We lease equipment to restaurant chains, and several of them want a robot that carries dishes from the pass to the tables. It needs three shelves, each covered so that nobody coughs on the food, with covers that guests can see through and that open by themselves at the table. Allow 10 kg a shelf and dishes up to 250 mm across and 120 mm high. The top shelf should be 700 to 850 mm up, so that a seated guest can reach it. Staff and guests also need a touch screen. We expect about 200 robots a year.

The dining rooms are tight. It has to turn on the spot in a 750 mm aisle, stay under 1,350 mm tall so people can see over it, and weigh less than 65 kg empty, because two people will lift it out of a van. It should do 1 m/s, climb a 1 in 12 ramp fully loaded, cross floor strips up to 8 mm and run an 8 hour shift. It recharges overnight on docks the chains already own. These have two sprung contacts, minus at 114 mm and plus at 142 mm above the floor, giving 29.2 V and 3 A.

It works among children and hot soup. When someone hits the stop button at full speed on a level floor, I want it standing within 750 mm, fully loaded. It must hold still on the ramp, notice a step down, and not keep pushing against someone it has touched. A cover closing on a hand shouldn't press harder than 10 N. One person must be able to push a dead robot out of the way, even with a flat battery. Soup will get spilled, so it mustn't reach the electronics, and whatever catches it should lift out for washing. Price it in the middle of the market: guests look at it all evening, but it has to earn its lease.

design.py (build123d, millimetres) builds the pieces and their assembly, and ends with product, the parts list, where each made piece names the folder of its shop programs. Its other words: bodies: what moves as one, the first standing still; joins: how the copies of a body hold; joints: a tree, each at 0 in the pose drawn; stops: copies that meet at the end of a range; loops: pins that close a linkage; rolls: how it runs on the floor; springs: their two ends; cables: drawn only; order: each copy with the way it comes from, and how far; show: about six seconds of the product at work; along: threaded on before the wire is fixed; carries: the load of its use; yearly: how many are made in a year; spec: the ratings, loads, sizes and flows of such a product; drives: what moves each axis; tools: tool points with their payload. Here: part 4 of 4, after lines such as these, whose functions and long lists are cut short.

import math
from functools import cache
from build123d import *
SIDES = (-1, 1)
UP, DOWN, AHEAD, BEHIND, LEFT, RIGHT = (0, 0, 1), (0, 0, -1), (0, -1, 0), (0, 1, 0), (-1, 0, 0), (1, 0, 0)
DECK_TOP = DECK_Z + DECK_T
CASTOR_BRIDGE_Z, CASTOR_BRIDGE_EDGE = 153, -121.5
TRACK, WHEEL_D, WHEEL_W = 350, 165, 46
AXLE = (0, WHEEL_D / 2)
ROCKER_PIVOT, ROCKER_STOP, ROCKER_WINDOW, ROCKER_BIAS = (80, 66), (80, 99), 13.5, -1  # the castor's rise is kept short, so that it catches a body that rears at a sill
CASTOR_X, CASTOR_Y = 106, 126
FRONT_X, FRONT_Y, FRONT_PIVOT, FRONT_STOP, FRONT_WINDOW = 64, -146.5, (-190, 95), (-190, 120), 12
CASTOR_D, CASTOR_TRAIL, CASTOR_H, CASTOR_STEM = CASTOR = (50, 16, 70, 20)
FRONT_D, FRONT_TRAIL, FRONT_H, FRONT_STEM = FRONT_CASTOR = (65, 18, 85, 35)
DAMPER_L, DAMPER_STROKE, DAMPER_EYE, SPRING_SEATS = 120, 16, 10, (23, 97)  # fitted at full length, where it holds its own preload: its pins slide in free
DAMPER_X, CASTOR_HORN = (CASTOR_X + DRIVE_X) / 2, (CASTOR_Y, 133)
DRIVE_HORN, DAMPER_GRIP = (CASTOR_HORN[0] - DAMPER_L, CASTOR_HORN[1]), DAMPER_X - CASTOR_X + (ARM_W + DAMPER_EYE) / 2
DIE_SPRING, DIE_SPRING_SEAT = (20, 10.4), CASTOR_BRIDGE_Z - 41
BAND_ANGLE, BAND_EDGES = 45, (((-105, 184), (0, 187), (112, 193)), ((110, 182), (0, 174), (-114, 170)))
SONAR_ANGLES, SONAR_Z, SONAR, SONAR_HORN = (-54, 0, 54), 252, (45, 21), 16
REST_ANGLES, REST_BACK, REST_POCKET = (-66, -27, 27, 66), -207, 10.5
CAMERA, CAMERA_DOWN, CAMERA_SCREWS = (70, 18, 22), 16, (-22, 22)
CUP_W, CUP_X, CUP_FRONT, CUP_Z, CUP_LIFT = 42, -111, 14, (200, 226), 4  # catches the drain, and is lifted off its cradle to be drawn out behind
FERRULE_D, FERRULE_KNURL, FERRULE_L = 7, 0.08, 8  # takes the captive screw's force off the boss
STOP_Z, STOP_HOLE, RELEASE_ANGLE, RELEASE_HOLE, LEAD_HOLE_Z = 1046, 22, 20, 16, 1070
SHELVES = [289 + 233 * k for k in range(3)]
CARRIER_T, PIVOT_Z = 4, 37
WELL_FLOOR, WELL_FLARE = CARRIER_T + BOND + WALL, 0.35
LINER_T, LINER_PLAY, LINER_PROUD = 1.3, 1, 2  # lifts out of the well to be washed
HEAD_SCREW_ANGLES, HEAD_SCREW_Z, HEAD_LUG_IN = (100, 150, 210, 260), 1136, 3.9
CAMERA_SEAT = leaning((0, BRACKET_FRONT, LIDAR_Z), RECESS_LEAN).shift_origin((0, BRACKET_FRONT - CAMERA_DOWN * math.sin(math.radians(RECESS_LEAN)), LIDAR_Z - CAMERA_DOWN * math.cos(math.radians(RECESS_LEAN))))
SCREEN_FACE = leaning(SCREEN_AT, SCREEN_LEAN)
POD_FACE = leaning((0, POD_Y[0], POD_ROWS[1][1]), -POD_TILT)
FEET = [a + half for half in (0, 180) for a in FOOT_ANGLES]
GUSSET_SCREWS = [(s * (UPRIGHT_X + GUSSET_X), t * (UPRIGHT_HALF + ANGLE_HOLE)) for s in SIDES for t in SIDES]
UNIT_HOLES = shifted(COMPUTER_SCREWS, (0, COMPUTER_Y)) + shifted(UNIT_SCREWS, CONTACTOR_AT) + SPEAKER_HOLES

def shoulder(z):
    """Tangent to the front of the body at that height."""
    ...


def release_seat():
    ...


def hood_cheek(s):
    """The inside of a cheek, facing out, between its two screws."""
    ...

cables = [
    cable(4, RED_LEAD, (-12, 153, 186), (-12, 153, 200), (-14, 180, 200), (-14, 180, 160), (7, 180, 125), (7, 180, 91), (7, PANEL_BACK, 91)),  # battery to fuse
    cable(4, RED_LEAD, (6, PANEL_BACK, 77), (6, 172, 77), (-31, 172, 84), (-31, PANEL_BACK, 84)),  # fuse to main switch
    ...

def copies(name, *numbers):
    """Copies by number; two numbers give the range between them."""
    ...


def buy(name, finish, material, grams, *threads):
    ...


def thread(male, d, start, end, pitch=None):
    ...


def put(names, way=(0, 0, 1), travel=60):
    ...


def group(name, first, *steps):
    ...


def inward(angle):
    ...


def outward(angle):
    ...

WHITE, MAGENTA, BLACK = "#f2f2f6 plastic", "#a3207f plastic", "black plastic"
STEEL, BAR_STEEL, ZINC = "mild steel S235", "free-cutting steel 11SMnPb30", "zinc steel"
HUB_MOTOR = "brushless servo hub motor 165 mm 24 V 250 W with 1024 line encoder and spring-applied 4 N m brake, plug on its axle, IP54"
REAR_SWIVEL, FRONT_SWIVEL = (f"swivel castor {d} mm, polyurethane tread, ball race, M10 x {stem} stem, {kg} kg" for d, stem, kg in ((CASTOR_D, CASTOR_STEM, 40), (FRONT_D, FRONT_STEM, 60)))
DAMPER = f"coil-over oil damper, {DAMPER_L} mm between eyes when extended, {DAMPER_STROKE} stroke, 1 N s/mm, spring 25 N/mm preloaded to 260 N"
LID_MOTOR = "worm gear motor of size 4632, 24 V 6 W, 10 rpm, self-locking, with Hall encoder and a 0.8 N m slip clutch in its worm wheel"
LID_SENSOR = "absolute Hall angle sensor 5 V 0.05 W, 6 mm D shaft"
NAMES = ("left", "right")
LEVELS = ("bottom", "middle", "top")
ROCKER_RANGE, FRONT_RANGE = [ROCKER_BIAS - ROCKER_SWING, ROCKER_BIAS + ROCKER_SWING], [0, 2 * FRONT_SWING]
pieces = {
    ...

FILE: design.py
    "Frame screw": buy("captive socket screw M4 x 14 with a waisted shank", ZINC, "steel", 2, thread(True, 4, [0, 0, -FERRULE_L], [0, 0, -FERRULE_L - 6])),
    "Ferrule": buy("knurled press-in ferrule 7 x 8 for a captive M4 screw", ZINC, "steel", 1.8, thread(False, 4, [0, 0, FERRULE_L - 1.8], [0, 0, FERRULE_L])),
    "Drain": buy("flanged drain nipple with 35 mm of PVC hose 8 x 10", "clear", "PVC", 1.5), "Drip strip": buy("self-adhesive rubber strip 3 x 8 x 72", "black rubber", "rubber EPDM", 2),
    "Gutter stud": buy("bonding standoff M4 x 25, head 16, with adhesive pad", ZINC, "steel", 10, thread(False, 4, [0, 0, DECK_TOP], [0, 0, DECK_TOP + 10])),
    "Grommet": buy("rubber grommet 36 for a 5 mm panel", "black rubber", "rubber EPDM", 5),
    "Cable bush": buy("split rubber sleeve grommet 12.7 x 8 for a 16 mm hole", "black rubber", "rubber EPDM", 0.9),
    "Pod bush": buy("split rubber sleeve grommet 9 x 5 for a 14 mm hole", "black rubber", "rubber EPDM", 0.8),
    "Saddle": buy("self-adhesive wire saddle 20 x 15", "white plastic", "PA6", 0.7), "Lug sleeve": buy("flanged spacer 4.3 x 6 x 2", ZINC, "steel", 0.5),
    "Tray stud": buy("bonding standoff M4 x 15, head 16, with adhesive pad", ZINC, "steel", 6, thread(False, 4, [0, 0, CARRIER_T], [0, 0, CARRIER_T + 10])),
    "Lead sleeve": buy("split rubber sleeve grommet 9 x 5 for a 14 mm hole", "black rubber", "rubber EPDM", 0.8), "Neck washer": buy("large washer ISO 7093 M6", ZINC, "steel", 2.8),
    "Ring lug": buy("crimp ring terminal M3 for 1.5 mm2, tinned", "tin", "copper", 0.6), "Spring washer": buy("conical spring washer DIN 6796 M3, drawn as tightened", ZINC, "steel", 0.15),
    "Bar washer": buy("large washer ISO 7093 M3", ZINC, "steel", 0.35),
    "Hub stator": buy(HUB_MOTOR, "steel", "steel", 1750), "Hub rotor": buy(HUB_MOTOR, "aluminium", "aluminium", 1070),
    "Hub bearing": buy(HUB_MOTOR, "steel", "steel", 40), "Tyre": buy(HUB_MOTOR, "black rubber", "rubber NR", 500),
    "Castor stem": buy(REAR_SWIVEL, "zinc steel", "steel", 65, thread(True, 10, [0, 0, 0], [0, 0, CASTOR_STEM])),
    "Castor fork": buy(REAR_SWIVEL, "zinc steel", "steel", 85), "Castor wheel": buy(REAR_SWIVEL, "dark grey plastic", "polyurethane", 60),
    "Front castor stem": buy(FRONT_SWIVEL, "zinc steel", "steel", 70, thread(True, 10, [0, 0, 0], [0, 0, FRONT_STEM])),
    "Front castor fork": buy(FRONT_SWIVEL, "zinc steel", "steel", 95), "Front castor wheel": buy(FRONT_SWIVEL, "dark grey plastic", "polyurethane", 85),
    "Damper tube": buy(DAMPER, "black anodised aluminium", "aluminium", 55), "Damper rod": buy(DAMPER, "chrome", "steel", 50), "Damper spring": buy(DAMPER, "red paint", "spring steel", 35),
    "Lid motor": buy(LID_MOTOR, "zinc steel", "steel", 160), "Lid motor shaft": buy(LID_MOTOR, "steel", "steel", 15),
    "Lid sensor": buy(LID_SENSOR, BLACK, "PA6", 12), "Lid sensor shaft": buy(LID_SENSOR, "steel", "steel", 6), "Cliff sensor": buy("infrared cliff sensor 5 V 0.1 W", BLACK, "ABS", 5),
    "Battery": buy("LiFePO4 battery pack 25.6 V 20 Ah 512 Wh with BMS protection, thermistor and RS485 port", "#1f62b5 plastic", "ABS", 5400),
    "Standby pack": buy("LiFePO4 standby pack 25.6 V 0.6 Ah with BMS protection and thermistor, flanged case", "#1f62b5 plastic", "ABS", 190),
    "Strap": buy("hook-and-loop webbing strap 25 x 650", "black fabric", "fabric", 20),
    "Servo drive": buy("two-channel servo drive 24 V, 2 x 15 A, RS485, forward and reverse limit inputs, separate logic supply", "black anodised aluminium", "aluminium", 420),
    "Computer": buy("fanless navigation computer 12 V 12 W with inertial unit", "dark grey paint", "aluminium", 560),
    "Contactor": buy("DC contactor 40 A, coil 24 V 2 W", BLACK, "PA6", 110), "Fuse holder": buy("snap-in blade fuse holder 13 x 26 with 20 A slow fuse", BLACK, "PA6", 15),
    "Speaker": buy("loudspeaker 50 mm 8 ohm 3 W", BLACK, "steel", 55), "Lidar": buy("360 degree lidar 5 V 2 W, 25 m", BLACK, "PC", 150),
    "Depth camera": buy("depth camera USB 5 V 2 W", BLACK, "aluminium", 55, *[thread(False, 3, [x, 0, 0], [x, 0, 7]) for x in CAMERA_SCREWS]),
    "Pod camera": buy("depth camera module USB 5 V 1.5 W, adhesive face", BLACK, "PC", 30),
    "Sonar": buy("ultrasonic sensor 5 V 0.1 W, oval, adhesive flange", "#3c3f4c plastic", "ABS", 16),
    "Light strip": buy("constant-current LED strip 24 V 1.5 W, to 30 V, 6 x 175, self-adhesive", "white plastic", "silicone", 5),
    "Cover tape": buy("double-sided acrylic foam tape 0.8 x 25 x 190", "grey foam", "foam", 2), "Sill tape": buy("double-sided acrylic foam tape 0.8 x 6 x 300", "grey foam", "foam", 1),
    "Tape switch": buy("pressure tape switch 24 V with 8k2 end resistor, 7 x 670, self-adhesive", "yellow plastic", "PVC", 25),
    "Main switch": buy("snap-in rocker switch 30 A 32 V DC, 28 x 22", BLACK, "PA6", 16),
    "Stop button": buy("emergency stop button 22 mm, twist release, two NC contacts 24 V 3 A", "red plastic", "PA6", 45, thread(True, STOP_HOLE, [0, 0, 0], [0, 0, -14], 1)),
    "Stop nut": buy("ring nut M22x1", BLACK, "PA6", 2, thread(False, STOP_HOLE, [0, 0, 0], [0, 0, 5], 1)),
    "Release button": buy("momentary push button 16 mm, two NO contacts 24 V 2 A", BLACK, "PA6", 10, thread(True, RELEASE_HOLE, [0, 0, 0], [0, 0, -14], 1)),
    "Release nut": buy("ring nut M16x1", BLACK, "PA6", 1, thread(False, RELEASE_HOLE, [0, 0, 0], [0, 0, 4], 1)),
    "Display": buy("9 inch touch display module 5 V 3 W", "#86a9c8 plastic", "glass", 290),
    "Display computer": buy("display computer module 12 V 4 W with Wi-Fi", "green plastic", "FR4", 70),
    "Antenna": buy("Wi-Fi antenna, self-adhesive", BLACK, "FR4", 3),
}

bodies, joints, stops, loops, springs, joins, drives, wheels_on_floor, order = {"chassis": []}, [], [], [], [], [], [], [], [{"put": ["Base plate-1"]}]


def hinge(name, on, members, at, axis=RIGHT, **more):
    bodies[name] = members
    joints.append({"name": name, "type": "hinge", "on": on, "moves": name, "at": list(at), "axis": list(axis), **more})


def castor(name, on, piece, k, x, y, sizes):
    d, trail, high, _ = sizes
    hinge(f"{name} swivel", on, [f"{piece} fork-{k}"], (x, y, high - 9), UP)
    hinge(f"{name} wheel", f"{name} swivel", [f"{piece} wheel-{k}"], (x, y + trail, d / 2))
    wheels_on_floor.append([f"{name} wheel", f"{piece} wheel-{k}"])
    return [f"{piece} {part}-{k}" for part in ("stem", "fork", "wheel")]


def damper(name, on, far_arm, k, x):
    """From the drive arm's horn back to the castor arm's."""
    foot, low, high, top = ([x, DRIVE_HORN[0] + length, DRIVE_HORN[1]] for length in (0, *SPRING_SEATS, DAMPER_L))
    hinge(name, on, [f"Damper tube-{k}", f"Damper spring-{k}"], foot)
    bodies[f"{name} rod"] = [f"Damper rod-{k}"]
    joints.append({"name": f"{name} rod", "type": "slide", "on": name, "moves": f"{name} rod", "at": foot, "axis": list(BEHIND), "range": [-DAMPER_STROKE, 0]})
    loops.append({"between": [f"{name} rod", far_arm], "at": top, "axis": list(RIGHT)})
    springs.append({"copy": f"Damper spring-{k}", "from": [name, low], "to": [f"{name} rod", high]})
    return [f"Damper {part}-{k}" for part in ("tube", "rod", "spring")]


wheel_steps = []
for k, (hand, s) in enumerate(zip(NAMES, SIDES), 1):
    drive, rear, fore = f"{hand} drive arm", f"{hand} castor arm", f"{hand} front arm"
    out, inner, two = (s, 0, 0), (-s, 0, 0), (2 * k - 1, 2 * k)
    bushes = {f"Support block-{k}": copies("Rocker bush", 4 * k - 3, 4 * k - 2), f"Castor arm-{k}": copies("Rocker bush", 4 * k - 1, 4 * k), f"Front arm-{k}": copies("Arm bush", *two)}
    (stop_pin, *front_pins), (stop_clip, *front_clips) = (copies(name, 3 * k - 2, 3 * k) for name in ("Pivot pin", "Pivot clip"))
    eye_pins, eye_clips, cap_screws = (copies(name, *two) for name in ("Damper pin", "Damper clip", "Cap screw"))
    motor = [f"Hub stator-{k}", f"Hub rotor-{k}", *copies("Hub bearing", *two), f"Tyre-{k}"]
    # The rocker is a balance beam: the floor's push on its two wheels sets it.
    hinge(drive, "chassis", [f"Drive arm-{k}", f"Rocker shaft-{k}", f"Shaft clip-{k}", f"Hub stator-{k}", f"Axle cap-{k}", *cap_screws, eye_pins[0], eye_clips[0]],
          (s * CASTOR_X, *ROCKER_PIVOT), range=ROCKER_RANGE, holds_by="load")
    hinge(rear, drive, [f"Castor arm-{k}", *bushes[f"Castor arm-{k}"], f"Castor stem-{k}", eye_pins[1], eye_clips[1]], (s * CASTOR_X, *ROCKER_PIVOT), range=[0, ROCKER_RANGE[1]])
    hinge(fore, "chassis", [f"Front arm-{k}", *bushes[f"Front arm-{k}"], f"Front castor stem-{k}"], (s * FRONT_X, *FRONT_PIVOT), range=FRONT_RANGE)
    hinge(f"{hand} wheel", drive, motor[1:], (s * TRACK / 2, *AXLE))
    drives.append({"joint": f"{hand} wheel", "by": motor[:2], "rated": 5, "peak": 10, "speed": 835, "brake": True})
    wheels_on_floor.append([f"{hand} wheel", f"Tyre-{k}"])
    strut = damper(f"{hand} damper", drive, rear, k, s * DAMPER_X)
    springs.append({"copy": f"Front spring-{k}", "from": [fore, [s * FRONT_X, FRONT_Y, DIE_SPRING_SEAT]], "to": ["chassis", [s * FRONT_X, FRONT_Y, CASTOR_BRIDGE_Z]]})
    stops += [{"joint": name, "at": end, "between": pair} for name, ends, pair in (
        (drive, ROCKER_RANGE, [f"Castor arm-{k}", stop_pin]), (rear, ROCKER_RANGE[1:], [f"Castor arm-{k}", stop_pin]), (rear, [0], strut[:2]), (fore, FRONT_RANGE, [f"Front arm-{k}", front_pins[1]])) for end in ends]
    # Polymer bushes, here and at the lids, are sold about 0.1 oversize for their H7 seats, and are drawn as fitted
    joins += [[bush, seat, "press"] for seat, own in bushes.items() for bush in own] + [[f"Rocker shaft-{k}", f"Drive arm-{k}", "press"]]
    bushed = {seat: [seat, put(a, LEFT), put(b, RIGHT)] for seat, (a, b) in bushes.items()}
    order += [group(drive, f"Drive arm-{k}", put(f"Rocker shaft-{k}", out, 70)),
              group(rear, *bushed[f"Castor arm-{k}"], put(castor(f"{hand} rear castor", rear, "Castor", k, s * CASTOR_X, CASTOR_Y, CASTOR), DOWN)),
              group(fore, *bushed[f"Front arm-{k}"], put(castor(f"{hand} front castor", fore, "Front castor", k, s * FRONT_X, FRONT_Y, FRONT_CASTOR), DOWN)),
              group(f"{hand} rocker", *bushed[f"Support block-{k}"], put("@" + rear, BEHIND, 70), put(stop_pin, inner), put(stop_clip, UP, 10), put("@" + drive, out, 70), put(f"Shaft clip-{k}", UP, 15),
                    put(strut), put(eye_pins[0], out, 40), put(eye_pins[1], inner, 40), put(eye_clips, UP, 12)),
              group(f"{hand} front", f"Front block-{k}", put("@" + fore, DOWN, 60), put(front_pins, inner, 70), put(front_clips, UP, 10)),
              put(f"@{hand} rocker", UP, 200), put(copies("Block screw", 4 * k - 3, 4 * k), DOWN, 20)]
    wheel_steps += [put(motor, DOWN, 150), put(f"Axle cap-{k}", DOWN), put(cap_screws, DOWN)]

camera_way, screen_way = tuple(CAMERA_SEAT.z_dir), tuple(SCREEN_FACE.z_dir)
screen_back_way = tuple(-v for v in screen_way)
order += [
    put([*copies("Angle", 1, 5), *copies("Cliff sensor", 1, 3)], UP, 200), put([*copies("Angle screw", 1, 5), *copies("Cliff screw", 1, 3)], UP, 200),
    put(copies("Pillar", 1, 3), UP, 150), put(copies("Pillar screw", 1, 3), DOWN, 22), put("Battery-1", UP, 200), {"put": copies("Strap", 1, 2), "in_place": "tied"},
    group("castor bridge", "Castor bridge-1", put(copies("Guide screw", 1, 2), DOWN), put(copies("Front spring", 1, 2), DOWN), put("@left front", DOWN), put("@right front", DOWN), put(copies("Draw screw", 1, 8))),
    put("@castor bridge", UP, 200), put(copies("Pillar screw", 4, 6), UP, 200),
]

for k, (name, z) in enumerate(zip(LEVELS, SHELVES), 1):
    two, four = (2 * k - 1, 2 * k), (4 * k - 3, 4 * k)
    hubs, blocks, bushes, hub_screws = copies("Lid hub", *two), copies("Pivot block", *two), copies("Lid bush", *two), copies("Hub screw", 6 * k - 5, 6 * k)
    cleats, dowels, inserts, hood_screws = copies("Hood cleat", *two), *[[copies(part, n, n + 1) for n in (4 * k - 3, 4 * k - 1)] for part in ("Dowel", "Cleat insert", "Hood screw")]
    cheek_ways = [tuple(hood_cheek(s).z_dir.rotate(Axis.Z, 180)) for s in SIDES]
    hinge(f"{name} lid", "chassis", [f"Lid-{k}", *hubs, *hub_screws, f"Lid motor shaft-{k}", f"Lid sensor shaft-{k}"], (0, 0, z + PIVOT_Z), LEFT, range=[0, 90])
    drives.append({"joint": f"{name} lid", "by": [f"Lid motor-{k}", f"Lid motor shaft-{k}"], "rated": 0.8, "peak": 0.8, "speed": 60, "brake": True})
    joins += [[a, b, "press"] for seats, own in ((blocks, dowels), (cleats, inserts)) for b, pair in zip(seats, own) for a in pair]
    joins += [[a, b, "press"] for a, b in zip(bushes, blocks)] + [[c, f"Carrier-{k}", "press"] for c in copies("Light standoff", *two)]
    joins += [[c, f"Tray-{k}", "glue"] for c in (f"Shelf lens-{k}", *cleats, *copies("Tray stud", *four))] + [[f"Shelf trim-{k}", f"Shelf lens-{k}", "glue"], [f"Tray liner-{k}", f"Tray-{k}", "rests"]]
    pod = [group("pod", "Camera pod-1", {"put": ["Pod camera-1"], "path": [list(POD_FACE.z_dir * -3), [0, 0, 40]]})] if name == "top" else []
    order += [*pod, *[group(f"{name} {hand} block", block, put(bush, way), put(pair, back)) for hand, block, bush, pair, way, back in zip(NAMES, blocks, bushes, dowels, (RIGHT, LEFT), (LEFT, RIGHT))],
              group(f"{name} lid", f"Lid-{k}", put(hubs[0], LEFT), put(hubs[1], RIGHT), put(hub_screws[:3], RIGHT, 20), put(hub_screws[3:], LEFT, 20),
                    put(f"@{name} left block", LEFT), put(f"@{name} right block", RIGHT)),
              *[group(cleat.lower(), cleat, put(pair, way, 10)) for cleat, pair, way in zip(cleats, inserts, cheek_ways)],
              group(f"{name} tray", f"Tray-{k}", put(copies("Tray stud", *four), DOWN), put(f"Shelf lens-{k}"), put(f"Shelf trim-{k}"), *[put("@" + cleat.lower()) for cleat in cleats],
                    put(f"Tray liner-{k}"), put(f"Hood-{k}", UP, 220), *[put(pair, way, 10) for pair, way in zip(hood_screws, cheek_ways)]),
              group(f"{name} shelf", f"Carrier-{k}", put(copies("Light standoff", *two), DOWN), put(f"Light board-{k}"), put(copies("Light screw", *two)),
                    *([put("Pod bush-1"), put("@pod", DOWN), put(copies("Pod screw", 1, 2), DOWN)] if pod else []), put(f"@{name} tray"), put(copies("Tray screw", *four), DOWN),
                    put(f"@{name} lid", UP, 250), put(copies("Carrier screw", *four), DOWN))]

# The tower is built on its left side: the shelves drop onto their dowels, with their leads through the web, and the right upright closes it.
shelf_screws = [[c for k in range(3) for c in copies("Shelf screw", 4 * k + n, 4 * k + n + 1)] for n in (1, 3)]
order += [
    *[group(f"{hand} upright", f"Upright-{k}", put([*copies("Cable bush", 2 * k - 1, 2 * k), f"Drip strip-{k}"], back, 20), put(copies("Saddle", 4 * k - 3, 4 * k), way))
      for k, (hand, way, back) in enumerate(zip(NAMES, (LEFT, RIGHT), (RIGHT, LEFT)), 1)],
    group("bridge", "Head bridge-1", put([*copies("Spacer", 1, 4), *copies("Crown bracket", 1, 2)], UP, 80), put(copies("Crown screw", 1, 4)), put(copies("Neck washer", 1, 4), DOWN), put(copies("Neck screw", 1, 4), DOWN)),
    group("tower", "@left upright", *[put(f"@{name} shelf", RIGHT, 30) for name in LEVELS], put(shelf_screws[0], LEFT), put("@right upright", RIGHT, 30), put(shelf_screws[1], RIGHT),
          *[step for k in (1, 2, 3) for step in (put([f"Lid motor-{k}", f"Lid motor shaft-{k}"], RIGHT), put([f"Lid sensor-{k}", f"Lid sensor shaft-{k}"], LEFT))],
          put(copies("Motor screw", 1, 12), RIGHT), put([*copies("Sensor screw", 1, 6), *copies("Lead sleeve", 1, 4)], LEFT),
          put("@bridge", UP, 200), put(copies("Bridge screw", 1, 4), LEFT), put(copies("Bridge screw", 5, 8), RIGHT)),
    group("gutter", "Gutter-1", put(copies("Gutter stud", 1, 2), DOWN)),
    group("deck", "Deck-1", put(copies("Standoff", 1, 8), DOWN), put(copies("Grommet", 1, 2)), put([*copies("Saddle", 9, 10), "Servo drive-1", "Standby pack-1", "Cup cradle-1"], DOWN),
          put([*copies("Servo screw", 1, 4), *copies("Standby screw", 1, 2), *copies("Cup screw", 1, 4)], DOWN), put(copies("Post", 1, 6), DOWN), put(copies("Deck screw", 1, 6)),
          put(["Computer-1", "Contactor-1", *copies("Speaker", 1, 2), "Power board-1", "Control board-1"]), put([*copies("Unit screw", 1, len(UNIT_HOLES)), *copies("Board screw", 1, 8)]),
          put("@gutter"), put(copies("Gutter screw", 1, 2), DOWN), put("Drain-1", UP, 250), put("@tower", UP, 100), put(copies("Upright screw", 1, 4), DOWN),
          *[put(f"Gusset-{k}", AHEAD if y < 0 else BEHIND) for k, (_, y) in enumerate(GUSSET_SCREWS, 1)], put(copies("Flange screw", 1, 2), AHEAD), put(copies("Flange screw", 3, 4), BEHIND),
          put(copies("Gusset screw", 1, 4), UP, 10), put("Slot liner-1", DOWN, 220), put(copies("Liner screw", 1, 4), DOWN)),
    put("@deck", UP, 210), put(copies("Post screw", 1, 6), DOWN, 22),
    group("sensor head", "Sensor bracket-1", put("Depth camera-1", camera_way), put(copies("Camera screw", 1, 2), tuple(-v for v in camera_way), 15), put("Lidar-1"), put(copies("Lidar screw", 1, 4))),
    {"put": ["@sensor head"], "path": [[0, 0, -36], [0, -140, 0]]}, put(copies("Bracket screw", 1, 2), DOWN, 15),
    group("service panel", "Service panel-1", put([*copies("Charging bar", 1, 2), "Main switch-1", "Fuse holder-1", "Charging socket-1"], BEHIND), put([*copies("Bar washer", 1, 4), *copies("Ring lug", 1, 2)], AHEAD),
          put(copies("Spring washer", 1, 2), AHEAD), put([*copies("Bar screw", 1, 4), *copies("Terminal screw", 1, 2), "Socket nut-1"], AHEAD)),
    put("@service panel", BEHIND), put(copies("Panel screw", 1, 2), DOWN, 24),
]
joins += [[c, "Deck-1", "press"] for c in copies("Standoff", 1, 8)] + [[c, "Battery-1", "tie"] for c in copies("Strap", 1, 2)] + [[c, "Service panel-1", "snap"] for c in ("Main switch-1", "Fuse holder-1")]
joins += [[c, "Gutter-1", "glue"] for c in (*copies("Gutter stud", 1, 2), "Drain-1")] + [["Soup cup-1", "Cup cradle-1", "rests"]] + [[f"Drip strip-{k}", f"Upright-{k}", "glue"] for k in (1, 2)]
joins += [[f"Cable bush-{k}", f"Upright-{(k + 1) // 2}", "press"] for k in range(1, 5)] + [[c, "Upright-1", "press"] for c in copies("Lead sleeve", 1, 4)] + [["Pod bush-1", "Carrier-3", "press"]]
joins += [[c, "Apron-1", "glue"] for c in ("Left light band-1", "Right light band-1", *copies("Shell foot", 1, 4))] + [[c, "Rear shell-1", "glue"] for c in copies("Shell foot", 5, 8)]
joins += [["Light strip-1", "Left light band-1", "glue"], ["Light strip-2", "Right light band-1", "glue"], ["Pod camera-1", "Camera pod-1", "glue"]]
joins += [[c, "Base plate-1", "glue"] for c in copies("Tape switch", 1, 2)] + [[c, "Sensor band-1", "glue"] for c in (*copies("Sonar", 1, 3), *copies("Frame rest", 1, 4))]

stop_way, release_way = (plane.z_dir.rotate(Axis.Z, 180) for plane in (shoulder(STOP_Z), release_seat()))
laps = [[f"{name} lap-{k}" for name in ("Flank", "Shoulder")] for k in (1, 2)]
joins += [[c, "Front frame-1", "glue"] for c in (*laps[0], *laps[1])]
for k, (frame, way, back) in enumerate((("Front frame-1", AHEAD, BEHIND), ("Rear frame-1", BEHIND, AHEAD)), 1):
    numbers, rests = range(4 * k - 3, 4 * k + 1), copies("Frame rest", 4 * k - 3, 4 * k)
    own = ([put(laps[0], RIGHT, 10), put(laps[1], LEFT, 10), put("Sensor band-1", way, 240), *[put(f"Sonar-{n}", inward(a), 30) for n, a in enumerate(SONAR_ANGLES, 1)]] if k == 1 else
           [put("Stop button-1", stop_way), put("Stop nut-1", -stop_way, 36), put("Release button-1", release_way), put("Release nut-1", -release_way, 26)])
    tapes = [*copies("Cover tape", 2 * k - 1, 2 * k), f"Sill tape-{k}"]
    joins += [[c, frame, "glue"] for c in (*tapes, *copies("Frame boss", *numbers), *rests)] + [[c, f"Lower cover-{k}", "glue"] for c in tapes]
    joins += [[f"Ferrule-{n}", f"Frame boss-{n}", "press"] for n in numbers]
    order += [*[group(f"boss {n}", f"Frame boss-{n}", put(f"Ferrule-{n}", way), put(f"Frame screw-{n}", way)) for n in numbers],
              group(frame[:-2].lower(), frame, put(tapes, way, 240), put(f"Lower cover-{k}", way, 240), put([f"@boss {n}" for n in numbers], back, 80),
                    *[put(rest, inward(a + 180 * (k - 1)), 20) for rest, a in zip(rests, REST_ANGLES)], *own)]
order += [put("@front frame", AHEAD, 260)]

order += [
    *[group(f"foot {k}", f"Shell foot-{k}", put(f"Foot insert-{k}", DOWN, 10)) for k in range(1, len(FEET) + 1)],
    group("apron", "Apron-1", *[step for k, (name, s) in enumerate(zip(("Left", "Right"), SIDES), 1) for step in (put(f"{name} light band-1", inward(s * BAND_ANGLE), 30), put(f"Light strip-{k}", inward(s * BAND_ANGLE), 30))],
          *[put(f"@foot {k}", inward(a), 30) for k, a in enumerate(FEET[:4], 1)]),
    group("rear shell", "Rear shell-1", *[put(f"@foot {k}", inward(a), 30) for k, a in enumerate(FEET[4:], 5)]),
    group("bezel", "Bezel-1", put("Display gasket-1", screen_back_way), put("Display-1", screen_back_way)),
    group("screen", "Screen back-1", put("Display computer-1", screen_way), put(copies("Tablet screw", 1, 4), screen_way), put("@bezel", screen_way), put([*copies("Bezel screw", 1, 4), "Screen buffer-1"], screen_back_way)),
    group("head base", "Head base-1", put(copies("Insert", 1, 2), AHEAD, 12), *[put(f"Insert-{k}", outward(a), 20) for k, a in enumerate(HEAD_SCREW_ANGLES, 3)],
          put("Antenna-1"), put("Eye board-1", AHEAD, 12), put(copies("Eye screw", 1, 2), AHEAD, 12)),
    group("screen bracket", "Screen bracket-1", put("@screen", screen_way), put(copies("Mount screw", 1, 4), screen_back_way, 15)),
    put("@screen bracket", UP, 200), put("@head base", UP, 120), put([*copies("Neck washer", 5, 8), "Cable bush-5"], UP, 80), put(copies("Neck screw", 5, 8), UP, 80),
    group("head shell", "Head shell-1", put("Visor-1", AHEAD), put("Left temple-1", LEFT), put("Right temple-1", RIGHT), put(copies("Ear", 1, 2))),
    put("@head shell", UP, 120), *[put(f"Head screw-{k}", outward(a)) for k, a in enumerate(HEAD_SCREW_ANGLES, 1)],
    put("@rear frame", BEHIND, 260), put("@apron", AHEAD, 260), put("@rear shell", BEHIND, 260),
    {"put": ["Soup cup-1"], "path": [[0, 0, CUP_LIFT], [0, 220, 0]]},
    put("Tape switch-1", AHEAD, 260), put("Tape switch-2", BEHIND, 260), put("Bumper-1", AHEAD, 260), put("Bumper-2", BEHIND, 260), put(copies("Lug sleeve", 1, 8), DOWN, 10), put(copies("Foot screw", 1, 8), DOWN, 20),
    *wheel_steps,  # from below with the shells on, as they are changed in service
]
for k, (hand, way, back) in enumerate(zip(NAMES, (LEFT, RIGHT), (RIGHT, LEFT)), 1):
    joins += [[f"Wing clip-{k}", f"Wing-{k}", "glue"], [f"Wing clip-{k}", f"Upright-{k}", "snap"]]
    order += [group(f"{hand} wing", f"Wing-{k}", put(f"Wing clip-{k}", back)), put(f"@{hand} wing", way)]
joins += [[c, "Head shell-1", "glue"] for c in ("Visor-1", "Left temple-1", "Right temple-1", *copies("Ear", 1, 2))] + [["Antenna-1", "Head base-1", "glue"]]
joins += [["Cable bush-5", "Head base-1", "press"], ["Screen buffer-1", "Screen back-1", "glue"]]
joins += [[c, seat, "glue"] for seat, first, last in (("Upright-1", 1, 4), ("Upright-2", 5, 8), ("Deck-1", 9, 10)) for c in copies("Saddle", first, last)]
joins += [[c, "Head base-1", "press"] for c in copies("Insert", 1, 6)] + [[f"Foot insert-{k}", f"Shell foot-{k}", "press"] for k in range(1, len(FEET) + 1)]

product = {
    "name": "Restaurant delivery robot", "yearly": 200,
    "pieces": pieces, "bodies": bodies, "joins": joins, "joints": joints, "stops": stops, "loops": loops, "springs": springs, "drives": drives, "cables": cables, "order": order,
    "rolls": {"along": list(AHEAD), "wheels": wheels_on_floor},
    "tools": [{"on": f"Tray-{k}", "at": [0, 0, z + WELL_FLOOR + LINER_T], "payload_kg": 10} for k, z in enumerate(SHELVES, 1)],
    "carries": [{"on": [f"Tray-{k}"], "newtons": 100} for k in (1, 2, 3)],
    "show": [{"move": {"roll": 700}, "seconds": 2},
             {"move": {"top lid": 90}, "seconds": 1.5}, {"move": {"middle lid": 90, "bottom lid": 90}, "seconds": 1.5},
             {"move": {f"{name} lid": 0 for name in LEVELS}, "seconds": 1.5}, {"move": {"roll": 0}, "seconds": 1.5}],
    "spec": {"size": [475, 468, 1219], "grams": 55000, "volts": 25.6, "watts": 60, "run_hours": 8},
}
